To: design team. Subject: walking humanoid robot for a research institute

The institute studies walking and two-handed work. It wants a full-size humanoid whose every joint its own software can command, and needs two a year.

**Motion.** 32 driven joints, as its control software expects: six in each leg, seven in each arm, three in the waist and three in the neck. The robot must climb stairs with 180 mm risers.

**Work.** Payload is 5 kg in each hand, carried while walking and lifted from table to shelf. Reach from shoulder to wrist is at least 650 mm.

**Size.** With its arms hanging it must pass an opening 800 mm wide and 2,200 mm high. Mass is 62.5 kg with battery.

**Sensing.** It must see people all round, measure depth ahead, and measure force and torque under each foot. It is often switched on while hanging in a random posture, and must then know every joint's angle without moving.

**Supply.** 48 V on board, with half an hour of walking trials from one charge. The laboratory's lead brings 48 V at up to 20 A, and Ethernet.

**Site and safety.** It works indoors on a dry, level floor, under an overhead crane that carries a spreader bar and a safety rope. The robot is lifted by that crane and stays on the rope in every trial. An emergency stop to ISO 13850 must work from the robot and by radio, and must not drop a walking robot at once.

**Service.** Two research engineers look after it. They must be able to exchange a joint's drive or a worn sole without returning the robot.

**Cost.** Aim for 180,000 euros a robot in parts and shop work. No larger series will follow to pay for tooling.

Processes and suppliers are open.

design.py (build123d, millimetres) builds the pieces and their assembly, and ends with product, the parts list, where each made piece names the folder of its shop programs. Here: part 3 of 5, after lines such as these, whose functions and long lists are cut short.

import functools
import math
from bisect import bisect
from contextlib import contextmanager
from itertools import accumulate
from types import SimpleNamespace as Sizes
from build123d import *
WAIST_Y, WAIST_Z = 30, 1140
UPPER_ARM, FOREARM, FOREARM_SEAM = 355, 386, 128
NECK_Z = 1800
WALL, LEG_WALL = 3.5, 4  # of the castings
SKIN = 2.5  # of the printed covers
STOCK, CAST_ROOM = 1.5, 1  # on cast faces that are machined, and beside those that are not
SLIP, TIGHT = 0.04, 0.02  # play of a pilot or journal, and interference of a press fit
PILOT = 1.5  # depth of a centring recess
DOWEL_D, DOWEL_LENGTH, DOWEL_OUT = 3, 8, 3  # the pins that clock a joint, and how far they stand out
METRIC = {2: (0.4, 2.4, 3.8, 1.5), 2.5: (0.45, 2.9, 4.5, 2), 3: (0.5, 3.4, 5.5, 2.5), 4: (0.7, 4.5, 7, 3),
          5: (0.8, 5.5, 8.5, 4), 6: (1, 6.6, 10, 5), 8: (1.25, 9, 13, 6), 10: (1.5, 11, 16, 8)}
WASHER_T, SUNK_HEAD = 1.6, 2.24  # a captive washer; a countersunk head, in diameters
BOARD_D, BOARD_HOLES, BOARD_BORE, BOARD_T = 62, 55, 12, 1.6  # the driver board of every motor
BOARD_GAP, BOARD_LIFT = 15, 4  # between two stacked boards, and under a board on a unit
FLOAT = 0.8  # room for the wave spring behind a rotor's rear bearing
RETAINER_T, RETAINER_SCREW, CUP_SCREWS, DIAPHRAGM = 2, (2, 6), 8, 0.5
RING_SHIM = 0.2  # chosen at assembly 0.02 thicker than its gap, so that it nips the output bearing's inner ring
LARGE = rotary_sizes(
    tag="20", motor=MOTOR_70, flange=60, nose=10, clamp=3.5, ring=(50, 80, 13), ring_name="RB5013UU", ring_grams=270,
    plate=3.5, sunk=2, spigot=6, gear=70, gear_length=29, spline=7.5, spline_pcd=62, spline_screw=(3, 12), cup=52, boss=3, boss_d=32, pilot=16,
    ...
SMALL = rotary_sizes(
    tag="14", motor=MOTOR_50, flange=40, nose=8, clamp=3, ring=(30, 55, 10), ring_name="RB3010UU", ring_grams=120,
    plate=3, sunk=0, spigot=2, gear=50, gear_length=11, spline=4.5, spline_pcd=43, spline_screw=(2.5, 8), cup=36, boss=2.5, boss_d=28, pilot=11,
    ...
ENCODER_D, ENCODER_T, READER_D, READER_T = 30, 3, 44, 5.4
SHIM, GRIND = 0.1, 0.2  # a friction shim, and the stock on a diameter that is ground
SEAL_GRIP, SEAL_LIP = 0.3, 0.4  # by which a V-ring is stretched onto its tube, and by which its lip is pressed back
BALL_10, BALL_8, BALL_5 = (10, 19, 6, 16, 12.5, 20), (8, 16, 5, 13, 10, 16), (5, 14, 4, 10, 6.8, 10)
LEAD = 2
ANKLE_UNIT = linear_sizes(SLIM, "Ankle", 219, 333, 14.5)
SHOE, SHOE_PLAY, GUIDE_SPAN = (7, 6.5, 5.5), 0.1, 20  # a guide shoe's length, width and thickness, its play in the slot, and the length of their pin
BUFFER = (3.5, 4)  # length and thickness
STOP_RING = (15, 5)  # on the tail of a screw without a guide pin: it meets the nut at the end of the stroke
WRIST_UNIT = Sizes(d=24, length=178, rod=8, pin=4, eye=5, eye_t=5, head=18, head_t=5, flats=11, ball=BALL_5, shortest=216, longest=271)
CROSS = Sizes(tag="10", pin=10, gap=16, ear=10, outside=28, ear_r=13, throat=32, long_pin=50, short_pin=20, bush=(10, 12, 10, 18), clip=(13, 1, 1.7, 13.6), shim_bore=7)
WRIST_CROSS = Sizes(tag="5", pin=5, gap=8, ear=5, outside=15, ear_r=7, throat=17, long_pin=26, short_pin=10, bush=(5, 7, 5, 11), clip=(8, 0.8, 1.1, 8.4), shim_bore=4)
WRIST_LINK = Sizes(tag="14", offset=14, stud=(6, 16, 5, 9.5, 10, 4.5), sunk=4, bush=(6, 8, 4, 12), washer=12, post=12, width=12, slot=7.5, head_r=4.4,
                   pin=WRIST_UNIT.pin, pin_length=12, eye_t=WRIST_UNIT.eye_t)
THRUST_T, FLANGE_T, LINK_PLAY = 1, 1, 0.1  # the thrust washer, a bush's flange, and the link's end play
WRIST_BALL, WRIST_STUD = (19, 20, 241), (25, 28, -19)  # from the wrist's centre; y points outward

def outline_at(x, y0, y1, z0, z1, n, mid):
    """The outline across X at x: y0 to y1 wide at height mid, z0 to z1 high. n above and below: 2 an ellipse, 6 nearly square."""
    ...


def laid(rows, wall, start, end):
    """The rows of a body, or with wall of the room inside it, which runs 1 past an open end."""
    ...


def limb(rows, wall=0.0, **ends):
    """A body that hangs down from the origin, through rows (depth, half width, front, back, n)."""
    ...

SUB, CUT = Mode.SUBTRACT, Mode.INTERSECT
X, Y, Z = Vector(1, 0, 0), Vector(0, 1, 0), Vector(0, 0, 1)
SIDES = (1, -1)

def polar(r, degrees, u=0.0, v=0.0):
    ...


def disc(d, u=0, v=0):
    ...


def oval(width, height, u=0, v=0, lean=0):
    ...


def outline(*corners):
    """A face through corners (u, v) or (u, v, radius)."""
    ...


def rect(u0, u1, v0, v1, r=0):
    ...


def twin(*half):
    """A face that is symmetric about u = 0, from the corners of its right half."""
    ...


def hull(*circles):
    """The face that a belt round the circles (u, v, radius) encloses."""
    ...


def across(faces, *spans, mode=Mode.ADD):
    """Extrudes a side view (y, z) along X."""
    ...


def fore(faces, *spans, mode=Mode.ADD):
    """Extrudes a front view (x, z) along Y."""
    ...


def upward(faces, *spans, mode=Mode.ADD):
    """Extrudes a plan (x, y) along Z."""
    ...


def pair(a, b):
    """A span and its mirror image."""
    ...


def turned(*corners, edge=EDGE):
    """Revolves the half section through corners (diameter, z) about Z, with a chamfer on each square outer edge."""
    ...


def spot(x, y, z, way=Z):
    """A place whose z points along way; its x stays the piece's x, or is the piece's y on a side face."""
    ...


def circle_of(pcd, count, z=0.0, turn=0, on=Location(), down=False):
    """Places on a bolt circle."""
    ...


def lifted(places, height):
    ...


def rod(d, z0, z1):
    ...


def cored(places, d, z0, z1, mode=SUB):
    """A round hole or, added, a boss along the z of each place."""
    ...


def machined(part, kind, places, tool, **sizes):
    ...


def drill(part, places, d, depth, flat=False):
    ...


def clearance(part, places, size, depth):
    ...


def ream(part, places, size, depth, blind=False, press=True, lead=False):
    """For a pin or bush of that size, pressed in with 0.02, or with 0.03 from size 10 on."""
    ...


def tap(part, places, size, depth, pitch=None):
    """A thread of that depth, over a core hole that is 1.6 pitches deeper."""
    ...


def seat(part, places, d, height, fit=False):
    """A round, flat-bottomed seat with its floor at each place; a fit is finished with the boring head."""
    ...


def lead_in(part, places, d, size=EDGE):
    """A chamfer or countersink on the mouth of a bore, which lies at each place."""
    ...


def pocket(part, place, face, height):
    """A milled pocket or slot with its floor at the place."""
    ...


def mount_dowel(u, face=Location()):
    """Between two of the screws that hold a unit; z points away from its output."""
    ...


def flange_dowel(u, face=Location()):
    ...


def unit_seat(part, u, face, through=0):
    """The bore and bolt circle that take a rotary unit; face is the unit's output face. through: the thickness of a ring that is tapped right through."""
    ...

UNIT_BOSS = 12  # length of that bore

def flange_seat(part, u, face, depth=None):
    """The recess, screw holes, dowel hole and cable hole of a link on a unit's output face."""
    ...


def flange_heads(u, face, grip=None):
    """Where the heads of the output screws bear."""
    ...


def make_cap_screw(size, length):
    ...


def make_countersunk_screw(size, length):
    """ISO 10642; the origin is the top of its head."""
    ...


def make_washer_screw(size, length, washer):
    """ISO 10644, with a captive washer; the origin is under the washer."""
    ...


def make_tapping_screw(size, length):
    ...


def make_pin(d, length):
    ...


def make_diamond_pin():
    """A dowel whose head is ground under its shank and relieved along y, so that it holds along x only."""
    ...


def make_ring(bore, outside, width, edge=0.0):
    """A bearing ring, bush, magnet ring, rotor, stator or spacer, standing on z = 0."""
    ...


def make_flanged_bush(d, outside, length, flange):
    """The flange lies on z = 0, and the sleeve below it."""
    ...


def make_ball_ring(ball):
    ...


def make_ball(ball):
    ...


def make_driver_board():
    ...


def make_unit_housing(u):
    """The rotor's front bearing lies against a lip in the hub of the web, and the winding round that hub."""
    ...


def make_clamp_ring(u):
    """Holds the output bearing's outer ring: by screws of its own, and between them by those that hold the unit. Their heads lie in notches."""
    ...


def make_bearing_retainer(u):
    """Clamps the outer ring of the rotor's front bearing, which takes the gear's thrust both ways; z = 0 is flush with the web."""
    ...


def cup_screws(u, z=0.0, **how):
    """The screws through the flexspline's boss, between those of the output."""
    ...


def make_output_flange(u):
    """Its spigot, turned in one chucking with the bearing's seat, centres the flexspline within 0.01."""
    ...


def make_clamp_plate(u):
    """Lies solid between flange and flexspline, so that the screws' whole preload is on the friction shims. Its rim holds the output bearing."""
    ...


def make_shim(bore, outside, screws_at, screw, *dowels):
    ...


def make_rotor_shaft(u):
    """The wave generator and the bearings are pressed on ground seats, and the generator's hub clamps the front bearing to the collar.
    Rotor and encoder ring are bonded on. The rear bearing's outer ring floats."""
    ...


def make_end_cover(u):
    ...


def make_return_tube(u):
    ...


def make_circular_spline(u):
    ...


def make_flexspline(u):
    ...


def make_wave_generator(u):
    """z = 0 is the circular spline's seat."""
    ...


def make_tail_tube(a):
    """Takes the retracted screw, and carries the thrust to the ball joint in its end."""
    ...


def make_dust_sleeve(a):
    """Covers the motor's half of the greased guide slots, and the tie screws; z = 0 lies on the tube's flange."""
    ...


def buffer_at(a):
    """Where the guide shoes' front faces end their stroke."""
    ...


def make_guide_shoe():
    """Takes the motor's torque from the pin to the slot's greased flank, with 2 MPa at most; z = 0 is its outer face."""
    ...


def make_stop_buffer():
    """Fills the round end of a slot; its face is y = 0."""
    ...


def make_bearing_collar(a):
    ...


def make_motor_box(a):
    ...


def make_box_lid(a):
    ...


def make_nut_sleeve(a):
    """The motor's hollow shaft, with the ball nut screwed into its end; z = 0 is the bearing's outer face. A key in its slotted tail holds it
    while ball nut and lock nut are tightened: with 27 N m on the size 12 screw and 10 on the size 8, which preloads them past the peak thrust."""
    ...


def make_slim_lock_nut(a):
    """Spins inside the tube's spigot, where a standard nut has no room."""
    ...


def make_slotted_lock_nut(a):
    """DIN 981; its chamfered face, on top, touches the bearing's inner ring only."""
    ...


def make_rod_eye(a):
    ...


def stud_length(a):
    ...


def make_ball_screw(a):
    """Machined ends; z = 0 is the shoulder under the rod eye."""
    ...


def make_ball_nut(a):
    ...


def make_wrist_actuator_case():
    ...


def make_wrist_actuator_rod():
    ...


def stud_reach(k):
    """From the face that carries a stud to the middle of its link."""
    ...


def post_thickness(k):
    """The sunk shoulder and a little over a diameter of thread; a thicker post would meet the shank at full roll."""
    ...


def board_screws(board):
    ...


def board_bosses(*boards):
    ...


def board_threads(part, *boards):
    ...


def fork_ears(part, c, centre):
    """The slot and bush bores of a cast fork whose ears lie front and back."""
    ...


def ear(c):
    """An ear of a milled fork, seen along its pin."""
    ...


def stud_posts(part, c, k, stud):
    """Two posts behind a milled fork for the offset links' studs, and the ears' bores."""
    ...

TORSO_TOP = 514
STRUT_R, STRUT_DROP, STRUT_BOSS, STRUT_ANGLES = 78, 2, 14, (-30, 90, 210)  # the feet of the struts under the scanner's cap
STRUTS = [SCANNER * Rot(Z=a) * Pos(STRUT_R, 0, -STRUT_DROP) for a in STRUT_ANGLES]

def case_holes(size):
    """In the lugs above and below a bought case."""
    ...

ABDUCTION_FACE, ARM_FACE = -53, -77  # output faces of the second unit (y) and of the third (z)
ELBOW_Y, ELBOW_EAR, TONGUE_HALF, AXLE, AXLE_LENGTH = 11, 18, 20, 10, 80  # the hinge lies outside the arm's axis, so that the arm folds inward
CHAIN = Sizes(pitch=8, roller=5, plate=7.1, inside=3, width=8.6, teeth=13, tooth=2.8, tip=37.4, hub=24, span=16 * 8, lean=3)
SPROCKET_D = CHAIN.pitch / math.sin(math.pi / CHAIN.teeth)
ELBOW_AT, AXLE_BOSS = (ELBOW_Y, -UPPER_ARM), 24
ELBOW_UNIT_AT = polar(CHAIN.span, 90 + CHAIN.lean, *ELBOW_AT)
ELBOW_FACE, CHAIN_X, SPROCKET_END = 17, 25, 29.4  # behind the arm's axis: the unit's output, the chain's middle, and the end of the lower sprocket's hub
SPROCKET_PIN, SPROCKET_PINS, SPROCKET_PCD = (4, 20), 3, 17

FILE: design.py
FORK_HALF, FORK_DEPTH = SPROCKET_END + FLANGE_T + LINK_PLAY, 52
UPPER_ROWS = [(80, 52, -52, 52, 2), (120, 55, -55, 55, 2.1), (175, 58, -58, 57, 2.3), (228, 57, -50, 53, 2.5), (262, 53, -35, 47, 2.8),
              (300, 43, -15, 38, 3.4), (330, 38, -8, 30, 4.4)]
UPPER_END = (UPPER_ARM + ELBOW_EAR, 37, ELBOW_Y - ELBOW_EAR, ELBOW_Y + ELBOW_EAR, 6)
ARM_BOARDS = [spot(s * 43, 0, -165, X * s) for s in SIDES]  # the drivers of elbow and wrist roll, one in each large window
ARM_LAND = 9  # thickness of the ring that the third shoulder unit is screwed to
HATCH_X, HATCH_SCREWS = 38, [(8 + s * 7, -277) for s in SIDES]
ELBOW_ROWS = [(-16, 21.5, -5, 27, 5), (14, 21.5, -6, 28, 4.6), (34, 22, -11, 31, (3.6, 2.6)), (52, 29, -24, 35, (2.7, 2)), (68, 36, -35, 38, (2.3, 2.2)), (96, 42, -42, 42, 2.2),
              (FOREARM_SEAM - 3, 45, -45, 45, 2.2)]
FOREARM_ROWS = [(FOREARM_SEAM - PILOT, 45, -45, 45, (2.5, 2.2)), (170, 49, -48, 49, (3, 2.2)), (230, 49, -47, 50, (3, 2.2)), (285, 45, -40, 46, (3, 2.2)),
                (325, 35, -29, 39, (2.8, 2.3)), (356, 23, -18, 30, 2.6)]
ROLL_FACE = spot(0, 0, -FOREARM_SEAM, -Z)  # the wrist roll unit's output; its case is turned so that the lead leaves on the inner side
ROLL_CASE = ROLL_FACE * Rot(Z=90 - SMALL.lead_turn)
FOREARM_BOARD = spot(0, -10, -218, -Y)
HAND_Z, HAND_PCD = -WRIST_CROSS.throat - 10, 31.5
HAND_ROWS = [(-HAND_Z, 22, -21, 21, 2), (48, 26, -18, 19, 2), (80, 35, -14, 16, 2), (112, 42, -14, 12, 2), (200, 44, -18, 5, 2)]


def elbow_face(back):
    """The elbow unit's output. back: the way along x, 1 on the right arm and -1 on the left, in which the robot's back lies."""
    return spot(back * ELBOW_FACE, *ELBOW_UNIT_AT, X * back) * Rot(Z=SMALL.lead_turn * (back - 1))


def behind(back, a, b):
    return tuple(sorted((back * a, back * b)))


@functools.cache
def upper_body(wall=0.0):
    return limb(UPPER_ROWS, wall) if wall else limb([*UPPER_ROWS, UPPER_END], end=(ELBOW_EAR, "barrel"))


def arm_window():
    return oval(70, 104, -1, -174, 8)


def hatch_opening(back, more):
    """Flares outward, so that it meets the arm's wall squarely."""
    sections = [Pos(X=back * x) * (Plane.YZ * hull((*ELBOW_UNIT_AT, SMALL.front / 2 + 2 + flare + more), (8, -272, 17 + more))).outer_wire() for x, flare in ((12, 0), (28, 0), (60, 14))]
    return Solid.make_loft(sections, True)


def make_upper_arm(back):
    """The third shoulder unit in its top, the elbow's unit across its middle, and the elbow's fork below. Left and right are mirror images."""
    top, elbow, boss = spot(0, 0, ARM_FACE), elbow_face(back), TONGUE_HALF + FLANGE_T + LINK_PLAY
    with BuildPart() as webs:
        across(rect(-70, 70, -236, -200), behind(back, -17, -12))
        across([rect(*sorted((s * BOARD_HOLES / 2, s * 70)), -169, -161) for s in SIDES], *pair(34.5, 39.5))
        across([rect(-60, 60, -279.5, -274.5), *(disc(7, *p) for p in HATCH_SCREWS)], behind(back, FORK_HALF, HATCH_X))
        add(upper_body(SKIN + 0.5), mode=CUT)
        board_bosses(*ARM_BOARDS)
    with BuildPart() as recess:  # the upper of the two outer windows, which the shoulder unit's seat crosses
        fore(oval(42, 92, 0, -141), (20, 80))
        cored([top], LARGE.front + 1, LARGE.z_mount - UNIT_BOSS - 1, 0)
    with BuildPart() as arm:
        add(upper_body())
        add(upper_body(WALL) & rod(300, -310, 0), mode=SUB)
        across(arm_window(), (-80, 80), mode=SUB)
        across([oval(15, 38, 22, -270, -14), oval(15, 30, -6, -268, 24)], behind(back, -80, -20), mode=SUB)
        add(hatch_opening(back, 0.6), mode=SUB)
        fore([oval(36, 80, 0, -246), *(disc(13, s * 35, -134) for s in SIDES)], (20, 80), mode=SUB)
        fore(hull((0, -268, 25), (0, -312, 21)), (-80, 4), mode=SUB)  # the forearm folds into it
        fore(rect(-FORK_HALF - CAST_ROOM, FORK_HALF + CAST_ROOM, -400, FORK_DEPTH - UPPER_ARM, 14), (-80, 80), mode=SUB)
        across([hull((*ELBOW_UNIT_AT, 23), (ELBOW_Y, 44 - UPPER_ARM, 22)), rect(-60, 0, -330, -282, 6), rect(22, 60, -330, -294, 6)], behind(back, 18, FORK_HALF), mode=SUB)  # the chain's way
        add(webs.part)
        across(disc(AXLE_BOSS, *ELBOW_AT), behind(back, -AXLE_LENGTH / 2, STOCK - boss), behind(back, FORK_HALF - STOCK, AXLE_LENGTH / 2))
        across(disc(CROSS.bush[1] - 2 * STOCK, *ELBOW_AT), (-50, 50), mode=SUB)
        cored([top], 103, LARGE.z_mount - ARM_LAND, -3, Mode.ADD)
        cored([top], LARGE.front - 1, LARGE.z_mount + STOCK, 0)
        cored([top], LARGE.front + 2.5, LARGE.z_mount + STOCK, -12)
        cored([top], LARGE.rear - 2 * STOCK, LARGE.z_mount - UNIT_BOSS, 0)
        add(recess.part, mode=SUB)
        cored([elbow], SMALL.front + 1.5, SMALL.z_mount - UNIT_BOSS, SMALL.z_mount + STOCK, Mode.ADD)
        cored([elbow], SMALL.rear - 2 * STOCK, SMALL.z_mount - UNIT_BOSS, 0)
        cored([elbow], SMALL.rear + 2, SMALL.z_rear - 7.5, SMALL.z_mount - UNIT_BOSS)
        cored([elbow], SMALL.rim + 2, SMALL.z_rim - 1, SMALL.z_rear)
        unit_seat(arm, LARGE, top, through=ARM_LAND)
        unit_seat(arm, SMALL, elbow)
        pocket(arm, spot(0, -22, 0, Y), rect(*behind(back, -boss, FORK_HALF), UPPER_ARM - FORK_DEPTH + 2, 390, 10.5), 62)
        ream(arm, [spot(back * AXLE_LENGTH / 2, *ELBOW_AT, X * back)], CROSS.bush[1], AXLE_LENGTH, lead=True)
        tap(arm, [spot(back * HATCH_X, *p, X * back) for p in HATCH_SCREWS], 3, 9)
        board_threads(arm, *ARM_BOARDS)
    return arm.part


def make_arm_hatch(back):
    """Closes the back of the upper arm over the elbow's unit and chain."""
    screws_at = [spot(back * HATCH_X, *p, X * back) for p in HATCH_SCREWS]
    with BuildPart() as bosses:
        cored(screws_at, 10, 0, 20, Mode.ADD)
        add(upper_body(SKIN / 2), mode=CUT)
    with BuildPart() as hatch:
        add(upper_body())
        add(hatch_opening(back, 0), mode=CUT)
        across(rect(-70, 70, -300, -198), behind(back, 26, 80), mode=CUT)
        add(upper_body(SKIN), mode=SUB)
        across(arm_window(), (-80, 80), mode=SUB)
        add(bosses.part)
        cored(screws_at, METRIC[3][1], 0, 3)
        cored(screws_at, 6, 3, 30)
    return hatch.part


def tooth_gaps(part, low):
    """Each gap is a roller's seat and two flanks."""
    for k in range(CHAIN.teeth):
        pocket(part, Pos(Z=low - 0.3) * Rot(Z=k * 360 / CHAIN.teeth), hull((SPROCKET_D / 2, 0, CHAIN.roller / 2 + 0.05), (SPROCKET_D / 2 + 5, 0, 4.8)), CHAIN.tooth + 0.6)


def make_drive_sprocket():
    """Sits on the elbow unit's flange, whose face is z = 0."""
    low, high = (CHAIN_X - ELBOW_FACE - s * CHAIN.tooth / 2 for s in SIDES)
    bore, rim = SMALL.tube[0], SMALL.flange + 4
    with BuildPart() as sprocket:
        turned((bore, high), (CHAIN.tip, high), (CHAIN.tip, DOWEL_OUT), (rim, DOWEL_OUT), (rim, -PILOT), (SMALL.flange + SLIP, -PILOT), (SMALL.flange + SLIP, 0), (bore, 0))
        machined(sprocket, "neck", [Pos(Z=DOWEL_OUT)], rod(rim, 0, low - DOWEL_OUT) - rod(CHAIN.hub, 0, low), d=CHAIN.hub, width=low - DOWEL_OUT)
        tooth_gaps(sprocket, low)
        clearance(sprocket, flange_heads(SMALL, Location(), high), SMALL.out_screw[0], high)
        ream(sprocket, [flange_dowel(SMALL) * Rot(X=180)], DOWEL_D + TIGHT, DOWEL_OUT, press=False)
    return sprocket.part


def make_elbow_sprocket():
    """Is pinned to the side of the elbow housing's tongue, which is z = 0."""
    low, high = (CHAIN_X - TONGUE_HALF - s * CHAIN.tooth / 2 for s in SIDES)
    end = SPROCKET_END - TONGUE_HALF
    with BuildPart() as sprocket:
        turned((AXLE + SLIP, 0), (CHAIN.hub, 0), (CHAIN.hub, low), (CHAIN.tip, low), (CHAIN.tip, high), (CHAIN.hub, high), (CHAIN.hub, end), (AXLE + SLIP, end))
        tooth_gaps(sprocket, low)
        ream(sprocket, circle_of(SPROCKET_PCD, SPROCKET_PINS, down=True), SPROCKET_PIN[0], end)
    return sprocket.part


def make_chain():
    """A turnbuckle in one strand closes and tightens it; in the elbow's range it reaches neither sprocket."""
    loop = lambda d: hull((0, 0, d / 2), (0, CHAIN.span, d / 2))
    with BuildPart() as chain:
        across(loop(SPROCKET_D + CHAIN.plate) - loop(SPROCKET_D - CHAIN.plate), (-CHAIN.width / 2, CHAIN.width / 2))
        across(loop(CHAIN.tip), (-CHAIN.inside / 2, CHAIN.inside / 2), mode=SUB)
        upward(outline(*(polar(4.6, 30 + 60 * k, 0, -SPROCKET_D / 2) for k in range(6))), (CHAIN.span / 2 - 10, CHAIN.span / 2 + 10))
    return chain.part


def make_elbow_housing():
    """A cone that holds the wrist roll unit, and tapers to the tongue of the elbow's hinge. The same on both sides."""
    roll, cheeks = ROLL_CASE, [spot(s * TONGUE_HALF, ELBOW_Y, 0, X * s) for s in SIDES]
    with BuildPart() as housing:
        add(limb(ELBOW_ROWS, start=(16, "barrel")))
        add(limb(ELBOW_ROWS[1:], WALL + 1) & rod(300, UNIT_BOSS - FOREARM_SEAM - SMALL.z_mount, -24), mode=SUB)
        cored([roll], SMALL.front - 1, SMALL.z_mount + STOCK, 0)
        cored([roll], SMALL.rear - 2 * STOCK, SMALL.z_mount - UNIT_BOSS, 0)
        cored([roll], SMALL.rear + 2, SMALL.z_rear - 7.5, SMALL.z_mount - UNIT_BOSS)
        fore(oval(28, 46, 0, -49), (-60, 0), mode=SUB)
        across(oval(16, 42, 13, -58, 6), (-50, 50), mode=SUB)
        unit_seat(housing, SMALL, roll)
        seat(housing, cheeks, 80, 8)
        ream(housing, cheeks[:1], AXLE, 2 * TONGUE_HALF)
        lead_in(housing, cheeks, AXLE - 1.5 * TIGHT)
        ream(housing, [p for cheek in cheeks for p in circle_of(SPROCKET_PCD, SPROCKET_PINS, on=cheek)], SPROCKET_PIN[0], 11, blind=True)
    return housing.part


def wrist_line(s):
    """From a wrist actuator's ball joint along its rod, with the hand straight."""
    ball, eye = Vector(s * WRIST_BALL[0], *WRIST_BALL[1:]), Vector(s * WRIST_STUD[0], WRIST_STUD[1] - 2, WRIST_STUD[2] + WRIST_LINK.offset)
    return Pos(Z=-FOREARM) * spot(*ball, (eye - ball).normalized())

def make_forearm():
    """Covers the two wrist actuators, whose rods leave by a slot on each side of its outer tongue; their drivers lie on its inner side."""
    c, roll = WRIST_CROSS, ROLL_FACE
    ball_x, ball_y, ball_z, ball_half = WRIST_BALL[0], WRIST_BALL[1], WRIST_BALL[2] - FOREARM, BALL_5[5] / 2 + CAST_ROOM
    under = -FOREARM_SEAM - SMALL.out_grip
    with BuildPart() as ribs:
        fore(twin((60, -268), (60, -254), (33, -254, 12), (33, -182, 12), (60, -170), (60, -160), (26, -160), (14, -178, 8)), (-WALL, 0))
        fore(disc(36, 0, FOREARM_BOARD.position.Z), (-7, 1), mode=SUB)
        across(outline((-50, -355), (13, -355), (30, -340), (50, -340), (50, -322), (6, -322, 14), (0, -266), (-50, -266)), (-2, 2))  # a web between the two rods
        add(limb(FOREARM_ROWS, WALL / 2), mode=CUT)
        board_bosses(FOREARM_BOARD)
    with BuildPart() as forearm:
        add(limb(FOREARM_ROWS))
        add(limb(FOREARM_ROWS, WALL) & rod(300, -400, under), mode=SUB)
        fore([hull((s * 19, -178, 11), (s * 20, -230, 11)) for s in SIDES], (20, 80), mode=SUB)
        fore([*(hull((s * 27, -280, 12), (s * 23, -356, 16), (s * 50, -356, 12), (s * 50, -280, 12)) for s in SIDES), rect(-20, 20, -360, -342)], (22, 80), mode=SUB)
        cored([wrist_line(s) for s in SIDES], WRIST_UNIT.d + 4, 120, 230)
        fore(rect(-33, 33, -262, -174, 31), (-80, -14), mode=SUB)
        across([oval(36, 88, 2, -214), disc(12, 0, -146)], (-80, 80), mode=SUB)
        add(ribs.part)
        across(hull((ball_y, ball_z, 6), (ball_y, under - 4, 8)), *pair(ball_x - 12, ball_x - ball_half), *pair(ball_x + ball_half, ball_x + 12))
        fore(hull((0, -FOREARM, c.ear_r), (0, 24 - FOREARM, 11)), (-c.gap - c.ear, c.gap + c.ear))
        across(outline((-12, 14 - FOREARM), (-17, 30 - FOREARM), (-23, 50 - FOREARM), (-10, 33 - FOREARM)), (-9, 9))  # blends the fork into the inner wall
        across(rect(STOCK - c.gap, c.gap - STOCK, -FOREARM - 20, c.throat - STOCK - FOREARM, 3), (-30, 30), mode=SUB)
        flange_seat(forearm, SMALL, roll)
        ream(forearm, [spot(s * 48, ball_y, ball_z, X * s) for s in SIDES], BALL_5[0], 48 - ball_x + 12)
        fork_ears(forearm, c, -FOREARM)
        drill(forearm, [spot(p.position.X, p.position.Y, c.throat - 3 - FOREARM, -Z) for p in flange_heads(SMALL, roll)], 3.8, 30)  # for a straight key
        board_threads(forearm, FOREARM_BOARD)
    return forearm.part


def make_wrist_plate():
    c, side, back = WRIST_CROSS, WRIST_STUD[0] + WRIST_LINK.post / 2, WRIST_STUD[1] - stud_reach(WRIST_LINK)
    front = back - post_thickness(WRIST_LINK)
    with BuildPart() as plate:
        upward(twin((22, -22, 18), (22, -1, 5.5), (side, front - 3, 2), (side, back)), (HAND_Z, WRIST_STUD[2] + 4))
        upward([rect(WRIST_LINK.post - side, side - WRIST_LINK.post, 0, 30), rect(-20.5, 20.5, -30, front, 2.6), rect(-30, 30, -30, -3)], (-c.throat, 0), mode=SUB)
        across(ear(c), *pair(c.gap, c.outside))
        stud_posts(plate, c, WRIST_LINK, WRIST_STUD)
        drill(plate, circle_of(HAND_PCD, 4, -c.throat, 45), 3.8, -c.throat - HAND_Z + 1)
    return plate.part


def make_hand():
    """The paddle, curved toward the palm."""
    with BuildPart() as hand:
        add(limb(HAND_ROWS, end=(60, "dome")))
        add(limb(HAND_ROWS[1:], WALL, end=(60, "dome")), mode=SUB)  # hollow, with a way out for the powder
        cored([Pos(Z=HAND_Z)], 16, -24, 0)
        cored(circle_of(HAND_PCD, 4, HAND_Z, 45), 2.8, -12, 1)
    return hand.part


# ================================================================ neck and head; the origin is the neck's centre
SERVO, SERVO_AXIS, HORN = (28.5, 46.5, 34), 11.25, (20.5, 2, 16)  # case; axis from its end; horn's diameter, height and screw circle
SERVO_HOLES = [(a * 11, 12 + b * 20) for a in SIDES for b in SIDES]
BRACKET_T = 3  # also the radius of their bends
CAP_HEIGHT, NECK_CAP, STRUT_T, STRUT_WIDTH, STRUT_PCD = 79, (110, 26, 4), 3.5, 8, 94  # the scanner's cap: its top above the torso; diameter, depth and roof
NECK_CAP_Z = WAIST_Z + TORSO_TOP + CAP_HEIGHT - NECK_Z
# The horns' faces; each case reaches out along its y
YAW_HORN = Pos(Z=NECK_CAP_Z + SERVO[2] + HORN[1]) * Rot(Z=180)
ROLL_HORN, PITCH_HORN = spot(0, 26, 0, -Y), spot(19, 0, 0, X) * Rot(Z=90)
ROLL_BACK, PITCH_BACK = ROLL_HORN.position.Y + HORN[1] + SERVO[2], PITCH_HORN.position.X - HORN[1] - SERVO[2]
DECK_Z, DECK_T = 48, 3
DECK_SCREWS, CARRIER_SCREWS = [(s * 59, y) for s in SIDES for y in (-80, -10)], [(6, s * 7) for s in SIDES]
EYE_X, EYE_Y, EYE_Z, EYE_D = 34, -149, 66, 41
EAR_X, EAR_Y, EAR_Z, EAR_D, EAR_SCREW = 88, -42, 80, 138, -25
NOSE_Z = 34
HEAD_COMPUTER, HEAD_COMPUTER_AT = (80, 56, 28), Pos(0, -62, DECK_Z + DECK_T)
CAMERA_SCREWS, NOSE_SCREWS = [(s * 36, -126) for s in SIDES], [(0, -108)]
HEAD_ROWS = [(-82, 52, -141, -48, 2.7), (-74, 61, -149, -38, 2.7), (-46, 77, -155, -10, 2.7), (0, 95, -160, 34, 2.6), (45, 102, -162, 62, 2.5), (90, 103, -160, 72, 2.5),
             (187, 97, -152, 66, 2.5)]
# Nose and the hollows beside it, muzzle, hollow cheeks, cheekbones and brows: x, z, width, height and rise a side
FACE_RELIEF = [(0, 20, 12, 26, 4.5), (24, 20, 11, 22, -4), (0, -48, 26, 34, 1.5), (46, -42, 16, 34, -13), (60, 16, 22, 18, 4), (36, 102, 26, 13, 3)]


def servo_back(horn):
    return [horn * Pos(*p, -HORN[1] - SERVO[2]) * Rot(X=180) for p in SERVO_HOLES]


def horn_holes(horn):
    return circle_of(HORN[2], 4, on=horn)


def make_servo_case():
    with BuildPart() as case:
        upward(rect(-SERVO[0] / 2, SERVO[0] / 2, -SERVO_AXIS, SERVO[1] - SERVO_AXIS, 2), (-HORN[1] - SERVO[2], -HORN[1]))
        upward(disc(HORN[0] + SLIP), (-HORN[1] - 4, 0), mode=SUB)
        cored(servo_back(Location()), 2.5, -5, 0)
    return case.part


def make_servo_horn():
    with BuildPart() as horn:
        upward(disc(HORN[0]), (-HORN[1] - 3.9, 0))
        cored(horn_holes(Location()), 2, -4, 0)
    return horn.part


def strut_screws(z=0.0):
    return circle_of(STRUT_PCD, len(STRUTS), z, STRUT_ANGLES[0])


def make_neck_cap():
    """Comes down over the scanner's top, and carries the neck; z = 0 is its top."""
    d, depth, roof = NECK_CAP
    with BuildPart() as cap:
        turned((12, 0), (d - 3, 0), (d, -1.5), (d, -depth), (d - 4, -depth), (d - 4, -roof), (12, -roof))
        clearance(cap, [Rot(Z=180) * Pos(*p) for p in SERVO_HOLES], 2.5, roof)
        tap(cap, strut_screws(), 3, roof + 1.5)
    return cap.part


def make_neck_strut():
    """Slim, so that it hides little from the scanner. The origin is under its foot's screw, and x points outward."""
    t, top, rim, tab = STRUT_T, CAP_HEIGHT + STRUT_DROP, NECK_CAP[0] / 2 + 1 - STRUT_R, STRUT_PCD / 2 - STRUT_R
    knee = top - NECK_CAP[1]
    with BuildPart() as strut:
        fore(outline((5, 0), (5, t), (-7, t, 3.2), (rim + t, knee, 60), (rim + t, top + t, 5), (tab - 4, top + t), (tab - 4, top), (rim, top, 3.2), (rim, knee, 60 + t), (-6.5 - t, 0, 3)),
             (-STRUT_WIDTH / 2, STRUT_WIDTH / 2))
        clearance(strut, [Pos(Z=t)], 4, t)
        clearance(strut, [Pos(tab, 0, top + t)], 3, t)
    return strut.part


def make_yaw_bracket():
    """A block on the yaw servo's horn, which reaches down behind that servo and houses the roll servo."""
    low, back, t, inside = YAW_HORN.position.Z, ROLL_BACK, BRACKET_T, SERVO[0] / 2 + 6.25
    front, skirt, top = ROLL_HORN.position.Y + 3, NECK_CAP_Z + 9, 36
    with BuildPart() as bracket:
        across(outline((-12, low), (front - 7, low, 4), (front - 7, skirt, 3), (back + t, skirt, 3), (back + t, top), (front, top, 6), (front, low + t, 4), (-12, low + t)), (-inside - t, inside + t))
        pocket(bracket, Pos(Z=-SERVO_AXIS - 8), rect(-inside, inside, front - 10, back, 6.2), top + SERVO_AXIS + 9)
        pocket(bracket, spot(0, front - 7 + t, 0, Y), rect(-inside, inside, -low, -skirt - t, 4.2), back - front + 8)
        drill(bracket, [spot(inside + t, 45, z, X) for z in (24, 4, -41)], 12, 2 * (inside + t) + 0.5)  # for the servo's leads, and to lighten it
        clearance(bracket, lifted(horn_holes(YAW_HORN), t), 2, t)
        clearance(bracket, lifted(servo_back(ROLL_HORN), t), 2.5, t)
    return bracket.part


def make_roll_bracket():
    back, side, half, t, front = ROLL_HORN.position.Y, PITCH_BACK, SERVO[0] / 2 + 1, BRACKET_T, SERVO_AXIS - SERVO[1] - 2
    with BuildPart() as bracket:
        upward(outline((12, back), (side - t, back, 2 * t), (side - t, front), (side, front), (side, back - t, t), (12, back - t)), (-half, half))
        across(outline((front, -half, 3), (40, -half), (40, half), (front, half, 3)), (-40, 40), mode=CUT)
        fore(outline((-40, -half), (12, -half, 8), (12, half, 8), (-40, half)), (-40, 40), mode=CUT)
        clearance(bracket, lifted(horn_holes(ROLL_HORN), BRACKET_T), 2, BRACKET_T)
        clearance(bracket, lifted(servo_back(PITCH_HORN), BRACKET_T), 2.5, BRACKET_T)
    return bracket.part


def make_pitch_bracket():
    side = PITCH_HORN.position.X
    with BuildPart() as bracket:
        across(outline((-12, -12, 12), (12, -12, 12), (12, DECK_Z), (-12, DECK_Z)), (side, side + BRACKET_T))
        upward(rect(0, side + BRACKET_T, -12, 12), (DECK_Z - 5, DECK_Z))
        clearance(bracket, lifted(horn_holes(PITCH_HORN), BRACKET_T), 2, BRACKET_T)
        tap(bracket, [Pos(*p, DECK_Z) for p in CARRIER_SCREWS], 3, 6)
    return bracket.part


def make_sensor_deck():
    with BuildPart() as deck:
        upward(twin((48, -140, 6), (66, -100, 10), (66, 0, 6), (20, 12, 6)), (0, DECK_T))
        upward([disc(METRIC[3][1], *p) for p in DECK_SCREWS + CARRIER_SCREWS + CAMERA_SCREWS + NOSE_SCREWS], (0, DECK_T), mode=SUB)
        tap(deck, [Pos(Z=-DECK_Z) * HEAD_COMPUTER_AT * p for p in case_holes(HEAD_COMPUTER)], 3, DECK_T + 1)
    return deck.part


def make_stereo_camera():
    with BuildPart() as camera:
        upward(rect(-47, 47, -139, -113, 3), (DECK_Z + DECK_T, EYE_Z + 14))
        fore([disc(14, s * EYE_X, EYE_Z) for s in SIDES], (EYE_Y - 4, -138))
        upward([disc(3, *p) for p in CAMERA_SCREWS], (DECK_Z, DECK_Z + 10), mode=SUB)
    return camera.part


def make_infrared_camera():
    with BuildPart() as camera:
        upward(rect(-13, 13, -142, -102, 3), (NOSE_Z - 13, DECK_Z))
        fore(disc(12, 0, NOSE_Z), (-160, -140))
        upward([disc(3, *p) for p in NOSE_SCREWS], (DECK_Z - 7, DECK_Z), mode=SUB)
    return camera.part


@functools.cache
def head_body(wall=0.0):
    """The skull, with the face's relief on its front."""
    relief = lambda p: sum(rise * math.exp(-((p.X - s * x) / width) ** 2 - ((p.Z - z) / height) ** 2) for x, z, width, height, rise in FACE_RELIEF for s in SIDES)
    sections = []
    for row in laid([(z, -w, w, *rest) for z, w, *rest in HEAD_ROWS], wall, None, (68, "dome")):
        face, back = (Plane((0, 0, 0), Z, Y) * outline_at(*row)).edges().sort_by(Axis.Y)
        points = [face @ (k / 32) - Y * relief(face @ (k / 32)) * min(k, 32 - k, 5) / 5 for k in range(33)]
        sections.append(Wire([back, Edge.make_spline(points, [face % k * (face.length / 32) for k in (0, 1)], parameters=list(range(33)), scale=False)]))
    return Solid.make_loft(sections)


def make_head_shell():
    """Mask and crown, open behind and below."""
    eyes = [spot(s * EYE_X, EYE_Y, EYE_Z, -Y) for s in SIDES]
    with BuildPart() as sockets:
        cored(eyes, EYE_D + 5, -SKIN, 20, Mode.ADD)
        across(disc(EAR_D + 6, EAR_Y, EAR_Z), *pair(EAR_X - 3, 120))
        add(head_body(SKIN / 2), mode=CUT)
    with BuildPart() as shell:
        add(head_body())
        add(head_body(SKIN), mode=SUB)
        across(outline((-136, -95), (-66, -56, 50), (EAR_Y, 40), (20, 60), (42, 102, 15), (110, 104), (110, -95)), (-120, 120), mode=SUB)
        add(sockets.part)
        across(disc(EAR_D + 1, EAR_Y, EAR_Z), *pair(EAR_X - 4, 120), mode=SUB)
        across(disc(EAR_D + 4, EAR_Y, EAR_Z), *pair(EAR_X - 5, EAR_X))
        cored(eyes, EYE_D, 0, 30)
        cored(eyes, 16, -5, 5)
        fore(disc(14, 0, NOSE_Z), (-170, -140), mode=SUB)
        upward([rect(*sorted((s * 52, s * (EAR_X - 1))), y - 8, y + 8, 2) for s in SIDES for y in (-80, -10)], (DECK_Z + DECK_T, DECK_Z + DECK_T + 9))
        upward([disc(2.3, *p) for p in DECK_SCREWS], (DECK_Z, DECK_Z + 20), mode=SUB)
        across(disc(9, EAR_Y, EAR_Z + EAR_SCREW), *pair(EAR_X - 9, EAR_X - 1))
        across(disc(2.3, EAR_Y, EAR_Z + EAR_SCREW), (-100, 100), mode=SUB)
        across(disc(30.3, EAR_Y, EAR_Z), (-100, 100), mode=SUB)
    return shell.part


def make_ear():
    """A cone with a sunk middle; z = 0 lies on the head, and y points up."""
    with BuildPart() as cone:
        revolve(Plane.XZ * outline((0, 19), (38, 19), (41, 22, 2), (58, 16, 40), (EAR_D / 2, 4), (EAR_D / 2, 0), (EAR_D / 2 - SKIN, 0), (EAR_D / 2 - SKIN, 3),
                                   (56.5, 13.5, 38), (42, 16.5), (15, 16.5), (15, -3), (12.5, -3), (12.5, 16.5), (0, 16.5)), Axis.Z)
        upward(disc(10, 0, EAR_SCREW), (0, 18))
        upward(disc(3.2, 0, EAR_SCREW), (0, 30), mode=SUB)
        upward(disc(6.2, 0, EAR_SCREW), (3, 30), mode=SUB)
    return cone.part


def make_eye_ring():
    with BuildPart() as ring:
        turned((16, 0), (EYE_D - 0.4, 0), (EYE_D - 0.4, 3), (30, 6), (19, 6), (16, 4), edge=0)
    return ring.part


# ================================================================ parts list
PIECES, MAKERS, PLACES = {}, {}, {}
CAST, MILLED, STEEL, SHEET = "aluminium A356", "aluminium 7075-T6", "alloy steel 42CrMo4", "aluminium 5052-H32"
PRINTED, RUBBER, OIL_RUBBER, BRONZE = "PA12", "rubber NR", "rubber NBR", "phosphor bronze"
GREY, BLUE, BRIGHT, DARK, BLACK = "#a8a49f paint", "#3567a9 paint", "aluminium", "blackened steel", "black plastic"
OF_STEEL = dict(material="steel", finish="steel")


def made(name, material, finish, make, *sizes, **facts):
    PIECES[name] = {"folder": name.lower().replace(" ", "_"), "material": material, "finish": finish, **facts}
    MAKERS[name] = functools.partial(make, *sizes)
    return name


def bought(name, catalogue, make, *sizes, **facts):
    PIECES[name] = {"bought": catalogue, **facts}
    MAKERS[name] = functools.partial(make, *sizes)
    return name


def thread(size, place, z0, z1, male=False, pitch=None):
    return {"male": male, "d": size, "pitch": pitch or METRIC[size][0], "from": point(place, 0, 0, z0), "to": point(place, 0, 0, z1)}


def copies(name):
    piece = MAKERS[name]()
    return [place * piece for place in PLACES[name]]


# ================================================================ putting together
BODIES, JOINS, JOINTS, LOOPS, COUPLES, DRIVES, TOOLS, ORDER = {"pelvis": []}, [], [], [], [], [], [], [[]]
FRAMES = {}


def point(frame, *at):
    return [round(v, 4) for v in (frame * Pos(*at)).position]


def heading(frame, way):
    return [round(v, 6) for v in (frame * Pos(way)).position - frame.position]


def arrive(names, frame, *moves):
    """A step of assembly; the moves lead from the place outward, in the frame."""
    ways = [heading(frame, move) for move in moves]
    how = {"path": ways} if ways[1:] else {"from": heading(frame, moves[0].normalized()), "travel": moves[0].length} if ways else {}
    ORDER[-1].append({"put": names, **how})


def lay(piece, body_name, place, **joins):
    PLACES.setdefault(piece, []).append(place)
    name = f"{piece}-{len(PLACES[piece])}"
    BODIES.setdefault(body_name, []).append(name)
    JOINS.extend([name, other, how] for how, other in joins.items())
    return name


def put(piece, body_name, place, *moves, **joins):
    name = lay(piece, body_name, place, **joins)
    arrive([name], place, *moves)
    return name


@contextmanager
def group(name, frame, *moves):
    """What is put inside is built aside, and then comes as one."""
    ORDER.append([])
    yield
    steps = ORDER.pop()
    ORDER[-1].append({"group": name, "steps": steps})
    arrive(["@" + name], frame, *moves)


def screws(body_name, places, size, length, *moves, tapping=False, sunk=False):
    piece = (bought(f"Tapping screw {size}x{length}", f"TAPPING {size}x{length}", make_tapping_screw, size, length) if tapping else
             bought(f"Countersunk screw M{size}x{length}", f"ISO10642 M{size}x{length}", make_countersunk_screw, size, length) if sunk else
             bought(f"Screw M{size}x{length}", f"ISO4762 M{size}x{length}", make_cap_screw, size, length))
    arrive([lay(piece, body_name, place) for place in places], places[0], *(moves or [Z * (length + 1)]))


def washer_screws(body_name, places, size, length, washer):
    piece = bought(f"Washer screw M{size}x{length}", f"socket cap screw with captive washer of {washer}, ISO 10644, M{size} x {length}, 12.9", make_washer_screw, size, length, washer,
                   material="steel", finish=DARK, threads=[thread(size, Location(), 0, WASHER_T - length, True)])
    arrive([lay(piece, body_name, place) for place in places], places[0], Z * (length - 1))


def pin(body_name, place, d, length, host, *moves):
    """A dowel pin, pressed in until its outer end is at the place."""
    return put(bought(f"Pin {d}x{length}", f"hardened dowel pin {'ISO 8735, pull-out' if d > 5 else 'ISO 8734'}, {d} m6 x {length}", make_pin, d, length, **OF_STEEL), body_name, place * Pos(Z=-length), *(moves or [Z * (length + 1)]), press=host)


def dowels(body_name, places, host):
    """Are pressed into the face that lies at each place."""
    for place in places:
        pin(body_name, place * Pos(Z=DOWEL_OUT), DOWEL_D, DOWEL_LENGTH, host)


def diamond_dowel(body_name, place, host):
    """Clocks a part that a pilot or a round dowel locates."""
    piece = bought("Diamond pin", f"hardened diamond locating pin, {DOWEL_D} m6 x {DOWEL_LENGTH}, head {DOWEL_D} e8", make_diamond_pin, **OF_STEEL)
    put(piece, body_name, place * Pos(Z=DOWEL_OUT - DOWEL_LENGTH), Z * (DOWEL_LENGTH + 1), press=host)


def bearing(name, catalogue, sizes, place, outer, inner, move, grams=None, share=1 / 3):
    """outer, inner: each ring's body and the copy that it is pressed to, if any."""
    bore, outside, width = sizes
    split = round(bore + (outside - bore) * share, 1)
    rings = [bought(f"{name} {ring} ring", catalogue, make_ring, a, b, width, 0.3, finish="steel", **({"grams": grams * part} if grams else {}))
             for ring, a, b, part in (("outer", split + 0.06, outside, 0.6), ("inner", bore, split, 0.4))]
    names = [lay(ring, body_name, place, **({"press": host} if host else {})) for ring, (body_name, host) in zip(rings, (outer, inner))]
    arrive(names, place, move)
    return names


def hinge(name, on, moves, frame, axis, angle=0, limits=None):
    JOINTS.append({"name": name, "type": "hinge", "on": on, "moves": moves, "at": point(frame), "axis": heading(frame, axis),
                   **({"range": [round(end - angle, 2) for end in limits]} if limits else {})})
    FRAMES[moves] = frame * Location((0, 0, 0), tuple(axis), angle)
    return FRAMES[moves]


def drive(joint, by, rating, **more):
    DRIVES.append({"joint": joint, "by": by, **dict(zip(("rated", "peak", "speed"), rating)), **more})


def stator(m):
    return bought(f"Stator {m.tag}", f"frameless motor {m.name}, with winding thermistor", make_ring, m.rotor + 1, m.d, m.length, 0.3, grams=m.grams[0], finish="copper")


def rotor(m):
    return bought(f"Rotor {m.tag}", f"frameless motor {m.name}, with winding thermistor", make_ring, m.bore, m.rotor, m.stack, 0.3, grams=m.grams[1], finish=DARK)


def magnet_ring(bore, outside=ENCODER_D):
    return bought(f"Encoder ring {bore}x{outside}", f"magnetic encoder ring {bore} x {outside}", make_ring, bore, outside, ENCODER_T, grams=8, finish=BLACK)


def reader(kind, ring, outside, height):
    return bought(f"Encoder reader {outside}", f"absolute encoder reader, {kind}, ring board {outside}, 5 V", make_ring, ring + 1.5, outside, height, grams=5, finish="green plastic")


def friction_shim(u, name, bore, outside, *holes):
    """Lets the screws of a joint carry its torque: a grip of 0.4 in place of 0.15."""
    return bought(f"{name} shim {u.tag}", f"diamond friction shim {outside} x {SHIM}, to drawing", make_shim, bore, outside, *holes, **OF_STEEL)


def driver(body_name, place, *moves):
    return put(made("Driver board", "FR4", "#24502f plastic", make_driver_board), body_name, place, *moves)


def single_driver(body_name, place, *moves):
    driver(body_name, place, *moves)
    screws(body_name, lifted(board_screws(place), BOARD_T), 2.5, 6)


def unit_board(u, face):
    return face * Pos(Z=u.z_board) * Rot(X=180)


def raised_driver(body_name, place, height, screw, *moves):
    """A driver on two spacers."""
    spacer = bought(f"Board spacer {height}", f"spacer sleeve 2.7 x 5 x {height}", make_ring, 2.7, 5, height, **OF_STEEL)
    arrive([lay(spacer, body_name, p) for p in board_screws(place)], place, Z * 5)
    driver(body_name, place * Pos(Z=height), *(moves or [Z * 15]))
    screws(body_name, lifted(board_screws(place), height + BOARD_T), 2.5, screw)


def driver_stack(body_name, place, *moves):
    """Two drivers, one above the other."""
    driver(body_name, place, *moves)
    raised_driver(body_name, place * Pos(Z=BOARD_T), BOARD_GAP, 22, *moves)


def rotary_unit(joint, u, ratio, rating, on, moves, case, out, output=None):
    """case and out: the output face, as the housing's link and as the driven link carry it. output: the flange's own hinge, if a chain leads on to the joint."""
    m, spin, t = u.motor, joint + " rotor", u.tag
    gear = f"strain wave gear component set, size {t}, in the ratio of its joint"
    at = lambda z: case * Pos(Z=z)
    with group(joint + " unit", case, Z * (10 - u.z_board)):
        housing = put(made(f"Unit housing {t}", MILLED, BRIGHT, make_unit_housing, u), on, case)
        coil = put(stator(m), on, at(u.z_rear + 1), -Z * 30, glue=housing)
        put(bought(f"Circular spline {t}", gear, make_circular_spline, u, grams=round(0.39 * u.gear_grams), finish="steel"), on, at(u.z_web), Z * 45)
        screws(on, circle_of(u.spline_pcd, 2 * u.bolts, u.z_web + u.spline, on=case), *u.spline_screw)
        rotor_bearing = functools.partial(bearing, f"Bearing {u.bearing_name}", f"BEARING {u.bearing_name}", u.bearing)  # with seals on both sides
        _, fixed = rotor_bearing(at(u.z_fixed), (on, None), (spin, None), Z * 60)
        put(made(f"Bearing retainer {t}", MILLED, BRIGHT, make_bearing_retainer, u), on, at(u.z_web), Z * 50)
        screws(on, circle_of(u.retainer_pcd, 4, u.z_web, on=case), *RETAINER_SCREW, sunk=True)
        with group(joint + " shaft", case, -Z * 45):
            shaft = put(made(f"Rotor shaft {t}", STEEL, DARK, make_rotor_shaft, u), spin, case)
            magnets = put(rotor(m), spin, at((u.z_rear + u.z_motor - m.stack) / 2), -Z * 40, glue=shaft)
            rotor_bearing(at(u.z_floating), (on, None), (spin, shaft), -Z * 15)
        JOINS.append([fixed, shaft, "press"])
        wave = put(bought(f"Wave generator {t}", gear, make_wave_generator, u, grams=round(0.42 * u.gear_grams), finish="steel"), spin, at(u.z_web), Z * 50, press=shaft)
        race = u.bearing[1]
        put(bought(f"Wave spring {race}", f"wave spring washer for a bearing of {race}, free height 2, 30 N at {FLOAT}", make_ring, race - 4, race - 0.3, FLOAT, finish="steel", grams=0.5),
            on, at(u.z_floating - FLOAT), -Z * 15)
        cover = put(made(f"End cover {t}", MILLED, BRIGHT, make_end_cover, u), on, case, -Z * 15)
        screws(on, circle_of(u.cover_pcd, 4, u.z_rear - 4, on=case, down=True), 2.5, 10)
        put(magnet_ring(u.bearing[0]), spin, at(u.z_cover - 3.5), -Z * 10, glue=shaft)
        with group(joint + " output", case, Z * -u.z_cover):
            flange = put(made(f"Output flange {t}", MILLED, BRIGHT, make_output_flange, u), moves, out)
            bearing(f"Crossed roller {t}", f"sealed crossed roller bearing {u.ring_name}", u.ring, out * Pos(Z=u.z_ring), (on, None), (moves, None), -Z * 15, u.ring_grams, 0.5)
            shim = friction_shim(u, "Gear", u.pilot + 0.2, u.boss_d, cup_screws(u), u.flex_screw[0])
            put(shim, moves, out * Pos(Z=u.z_ring + u.spigot), -Z * 15)
            put(bought(f"Ring shim {t}", f"shim ring {u.ring[0]} x {u.flange - 2}, from a set of 0.1 to 0.4 in steps of 0.01", make_ring, u.ring[0] + 0.1, u.flange - 2, RING_SHIM, **OF_STEEL),
                moves, out * Pos(Z=u.z_ring - RING_SHIM), -Z * 10)
            put(made(f"Clamp plate {t}", MILLED, BRIGHT, make_clamp_plate, u), moves, out * Pos(Z=u.z_plate), -Z * 15)
            put(shim, moves, out * Pos(Z=u.z_boss), -Z * 10)
            cup = put(bought(f"Flexspline {t}", gear, make_flexspline, u, grams=round(0.19 * u.gear_grams), finish="steel"), moves, out * Pos(Z=u.z_boss), -Z * 10)
            screws(moves, cup_screws(u, u.z_boss - u.boss, on=out, down=True), *u.flex_screw)
            tube = put(made(f"Return tube {t}", MILLED, BRIGHT, make_return_tube, u), moves, out, -Z * 45, press=flange)
            put(bought(f"V-ring {u.tube[0]}", f"V-ring seal for a shaft of {u.tube[0]}, fitted width 3", make_ring, u.tube[0] - SEAL_GRIP, u.tube[0] + 4, 3 + SEAL_LIP, material="rubber NBR", finish="black rubber"),
                moves, out * Pos(Z=u.z_web + u.spline - SEAL_LIP), -Z * 50, press=tube)  # its lip runs on the rotor shaft's end, and keeps the grease from the encoders
            dowels(moves, [flange_dowel(u, out)], flange)
        put(made(f"Clamp ring {t}", MILLED, BRIGHT, make_clamp_ring, u), on, at(-u.nose), Z * 15)
        screws(on, circle_of(u.mount_pcd, u.bolts, u.clamp - u.nose, on=case), *u.ring_screw)
        dowels(on, [mount_dowel(u, case)], housing)
        put(magnet_ring(u.tube[0]), moves, out * Pos(Z=u.z_cover - 7.3), -Z * 10, press=tube)
        put(reader("two tracks", ENCODER_D, READER_D, READER_T), on, at(u.z_cover - 1 - READER_T), -Z * 10, glue=cover)
        if u.rim == BOARD_D:  # the drivers of the small units lie in the links
            raised_driver(on, unit_board(u, case) * Pos(Z=-BOARD_LIFT), BOARD_LIFT, 10)
    screws(on, circle_of(u.mount_pcd, u.bolts, u.clamp - u.nose, u.mount_turn, case), *u.mount_screw)
    put(friction_shim(u, "Flange", u.tube[0] + 2, u.flange - 2, circle_of(u.out_pcd, u.bolts, 0, u.out_turn), u.out_screw[0], flange_dowel(u)), moves, out * Pos(Z=-SHIM), Z * 5)
    main = next(j for j in JOINTS if j["name"] == (output or joint))
    JOINTS.append({"name": spin, "type": "hinge", "on": on, "moves": spin, "at": point(case), "axis": main["axis"]})
    COUPLES.append({"follows": spin, "drive": main["name"], "ratio": -ratio, "between": [wave, cup], "unit": True})
    drive(joint, [coil, magnets], rating)
    return housing


def plain_bush(d, length):
    return bought(f"Bush {d}x{length}", f"plain bush {d} x {d + 2} x {length}", make_ring, d + SLIP, d + 2, length, 0.3, material="bronze", finish="bronze")


def flanged_bush(name, sizes):
    return bought(name, "flanged plain bush {} x {} x {}".format(*sizes), make_flanged_bush, *sizes, material="bronze", finish="bronze")


def ball_joint(ball, case_body, ring_place, host_body, pin_place, eye):
    catalogue, tag = f"spherical plain bearing GE{ball[0]}, with two spacer sleeves", f"GE{ball[0]}"
    names = [lay(bought(f"Ball joint {tag} ring", catalogue, make_ball_ring, ball, **OF_STEEL), case_body, ring_place, press=eye),
             lay(bought(f"Ball joint {tag} ball", catalogue, make_ball, ball, **OF_STEEL), host_body, pin_place)]
    arrive(names, ring_place, Z * 25)
    return names[1]


def strut(name, a, host_body, anchor, link_body, eye):
    """The joints of an actuator from its ball joint at anchor to the pin along the x of eye. Gives its frame and its length."""
    line = eye.position - anchor.position
    frame = Plane(anchor.position, heading(eye, X), line).location
    hinge(name + " eye", link_body, name + " rod", eye, X)
    JOINTS.append({"name": name + " stroke", "type": "slide", "on": name + " rod", "moves": name + " case", "at": point(frame), "axis": heading(frame, -Z),
                   "range": [round(end - line.length, 2) for end in (a.shortest, a.longest)]})
    LOOPS.append({"between": [name + " case", host_body], "type": "ball", "at": point(anchor), "axis": heading(anchor, Z)})
    FRAMES[name + " case"] = frame
    return frame, line.length

def linear_unit(name, a, host_body, anchor, link_body, eye, link_frame, *moves, clock=0, leads=0):
    """A turning nut in a hollow motor drives the ball screw, which is the rod. Gives stator and rotor, and the ball."""
    m, t, case, spin, ram = a.motor, a.tag, name + " case", name + " rotor", name + " rod"
    line, length = strut(name, a, host_body, anchor, link_body, eye)
    frame = line * Rot(Z=clock)
    at = lambda z: frame * Pos(Z=z)
    z_bearing, z_stator, z_encoder = a.z_collar + 2, a.z_box + a.roof + 1, a.z_end - ENCODER_T
    catalogue = f"ball screw {t} x {LEAD}, ends machined, with a nut of {a.nut_name}, its face slotted for a key"
    lock, z_lock = a.bearing[0], z_bearing - a.lock[1]
    with group(name + " actuator", link_frame or frame, *moves):
        box = put(made(f"Motor box {m.tag}", MILLED, BRIGHT, make_motor_box, a), case, FRAMES.setdefault(name + " box", at(a.z_box) * Rot(Z=leads)))
        coil = put(stator(m), case, at(z_stator), Z * a.box_length, glue=box)
        put(made(f"Bearing collar {t}", MILLED, "#1b1b1d", make_bearing_collar, a), case, at(a.z_collar), -Z * 10)
        with group(name + " sleeve", frame, Z * (a.z_lid - a.z_collar + 10)):
            sleeve = put(made(f"Nut sleeve {m.tag}", STEEL, DARK, make_nut_sleeve, a, threads=[thread(lock, Location(), 0, -a.lock[1], True, 1)]), spin, at(z_bearing))
            nut = put(bought(f"Ball nut {t}", catalogue, make_ball_nut, a, **OF_STEEL, threads=[thread(a.nose[0], Location(), 0, -a.nose[1], True, 1)]),
                      spin, at(a.z_end - a.nut[1]), Z * 45)
            magnets = put(rotor(m), spin, at(z_stator + (m.length - m.stack) / 2), Z * 65, glue=sleeve)
            put(magnet_ring(m.bore, a.encoder), spin, at(z_encoder), Z * 10, glue=sleeve)
        bearing(f"Bearing {a.bearing_name}", f"double-row angular contact bearing {a.bearing_name}", a.bearing, at(z_bearing), (case, None), (spin, None), -Z * 25, a.bearing_grams, 0.5)
        lock_thread = [thread(lock, Location(), 0, a.lock[1], pitch=1)]
        put(made(f"Lock nut M{lock}", STEEL, DARK, make_slim_lock_nut, a, threads=lock_thread) if a.guide else
            bought(f"Lock nut M{lock}", f"lock nut DIN 981 KM4, M{lock} x 1", make_slotted_lock_nut, a, **OF_STEEL, threads=lock_thread), spin, at(z_lock), -Z * 10)
        put(reader("multi-turn, with a Wiegand counter that needs no supply", a.encoder, m.d, ENCODER_T), case, at(z_encoder), Z * 10, glue=box)
        lid = put(made(f"Box lid {m.tag}", MILLED, BRIGHT, make_box_lid, a), case, at(a.z_lid), Z * 10)
        screws(case, circle_of(a.lid_pcd, 4, a.z_lid + a.lid, 45, frame), *a.lid_screw)
        put(bought(f"Wiper bush {t}", f"flanged wiper bush {t} x {a.screw + 2}", make_flanged_bush, a.screw, a.screw + 2, a.lid + 2, a.screw + 6, finish=BLACK, grams=1), case, at(a.z_lid + a.lid), Z * 10, glue=lid)
        tail = a.tail + a.shank - a.shortest
        ends = [thread(a.stud, Location(), 0, stud_length(a), True), *([] if a.guide else [thread(a.stud, Location(), tail + STOP_RING[1], tail, True)])]
        piece = bought(f"{a.name} ball screw", catalogue, make_ball_screw, a, **OF_STEEL, threads=ends)
        if a.guide:
            shaft = put(piece, ram, at(length - a.shank), Z * a.shortest)
        else:
            with group(name + " screw", frame, -Z * (a.shortest + 20)):
                shaft = put(piece, ram, at(length - a.shank))
                put(bought("Stop ring", f"round lock nut M{a.stud}, {STOP_RING[0]} x {STOP_RING[1]}", make_ring, a.stud, *STOP_RING, **OF_STEEL,
                           threads=[thread(a.stud, Location(), 0, STOP_RING[1])]), ram, at(length - a.shank + tail), -Z * 10)
        tube = put(made(f"{a.name} actuator tube", MILLED, BRIGHT, make_tail_tube, a), case, frame, -Z * a.z_collar)
        screws(case, circle_of(a.tie_pcd, 4, a.z_collar - a.flange, 45, frame, down=True), *a.tie)
        ball = ball_joint(a.ball, case, frame * spot(0, 0, 0, X), host_body, anchor, tube)
        if a.guide:
            ends = [frame * spot(s * GUIDE_SPAN / 2, 0, length - a.shortest + a.tail + SHOE[0] / 2, X * s) for s in SIDES]
            guide = pin(ram, ends[0], a.guide, GUIDE_SPAN, shaft)
            for s, end in zip(SIDES, ends):
                put(made("Guide shoe", BRONZE, "bronze", make_guide_shoe), ram, end, Z * 20, press=guide)
                put(made("Stop buffer", OIL_RUBBER, "black rubber", make_stop_buffer), case, frame * Pos(s * GUIDE_SPAN / 2 - BUFFER[1] * (s > 0), 0, buffer_at(a)) * spot(0, 0, 0, X), Z * s * 20, glue=tube)
            if a is ANKLE_UNIT:
                put(made("Dust sleeve", MILLED, BRIGHT, make_dust_sleeve, a), case, at(a.z_collar - a.flange), -Z * (a.z_collar + 10), glue=tube)
        else:  # these keep the case from turning on its ball against the motor's torque
            *_, sleeve_d, width = a.ball
            collar = bought("Ball collar", f"spacer ring {sleeve_d} x 26 x 5", make_ring, sleeve_d + SLIP, 26, 5, **OF_STEEL)
            for s in SIDES:
                put(collar, host_body, anchor * spot(0, 0, s * (width / 2 - 4.9), Z * s), Z * 10, glue=ball)
        head = put(made(f"Rod eye {t}", STEEL, "steel", make_rod_eye, a), ram, line * Pos(Z=length), Z * 15, glue=shaft)
        put(plain_bush(a.pin, a.eye_t), ram, line * spot(-a.eye_t / 2, 0, length, X), Z * 20, press=head)
    hinge(spin, case, spin, frame, Z)
    COUPLES.append({"follows": spin, "drive": name + " stroke", "ratio": 360 / LEAD, "between": [nut, shaft], "unit": True})
    return [coil, magnets], ball


def wrist_actuator(name, host_body, anchor, link_body, eye, link_frame, *moves):
    a, catalogue = WRIST_UNIT, "linear actuator 24 mm with brushless motor, thermistor and absolute stroke sensor, 48 V, 495 N, 38 mm/s"
    frame, length = strut(name, a, host_body, anchor, link_body, eye)
    with group(name + " actuator", link_frame or frame, *moves):
        names = [lay(bought("Wrist actuator case", catalogue, make_wrist_actuator_case, finish=BRIGHT, grams=230), name + " case", frame),
                 lay(bought("Wrist actuator rod", catalogue, make_wrist_actuator_rod, finish="steel", grams=35), name + " rod", frame * Pos(Z=length))]
        arrive(names, frame)
        ball = ball_joint(a.ball, name + " case", frame * spot(0, 0, 0, X), host_body, anchor, names[0])
    return names, ball


def ball_pin(body_name, place, d, length, host, ball, *moves):
    JOINS.append([pin(body_name, place, d, length, host, *moves), ball, "press"])


def link_frame(name, platform_body, stud, anchor):
    """An offset link turns on its stud until it points at the actuator's ball joint."""
    to = (stud.inverse() * anchor).position
    hinge(name + " stud", platform_body, name + " link", stud, Y)
    return stud * Rot(Y=math.degrees(math.atan2(to.X, to.Z)))
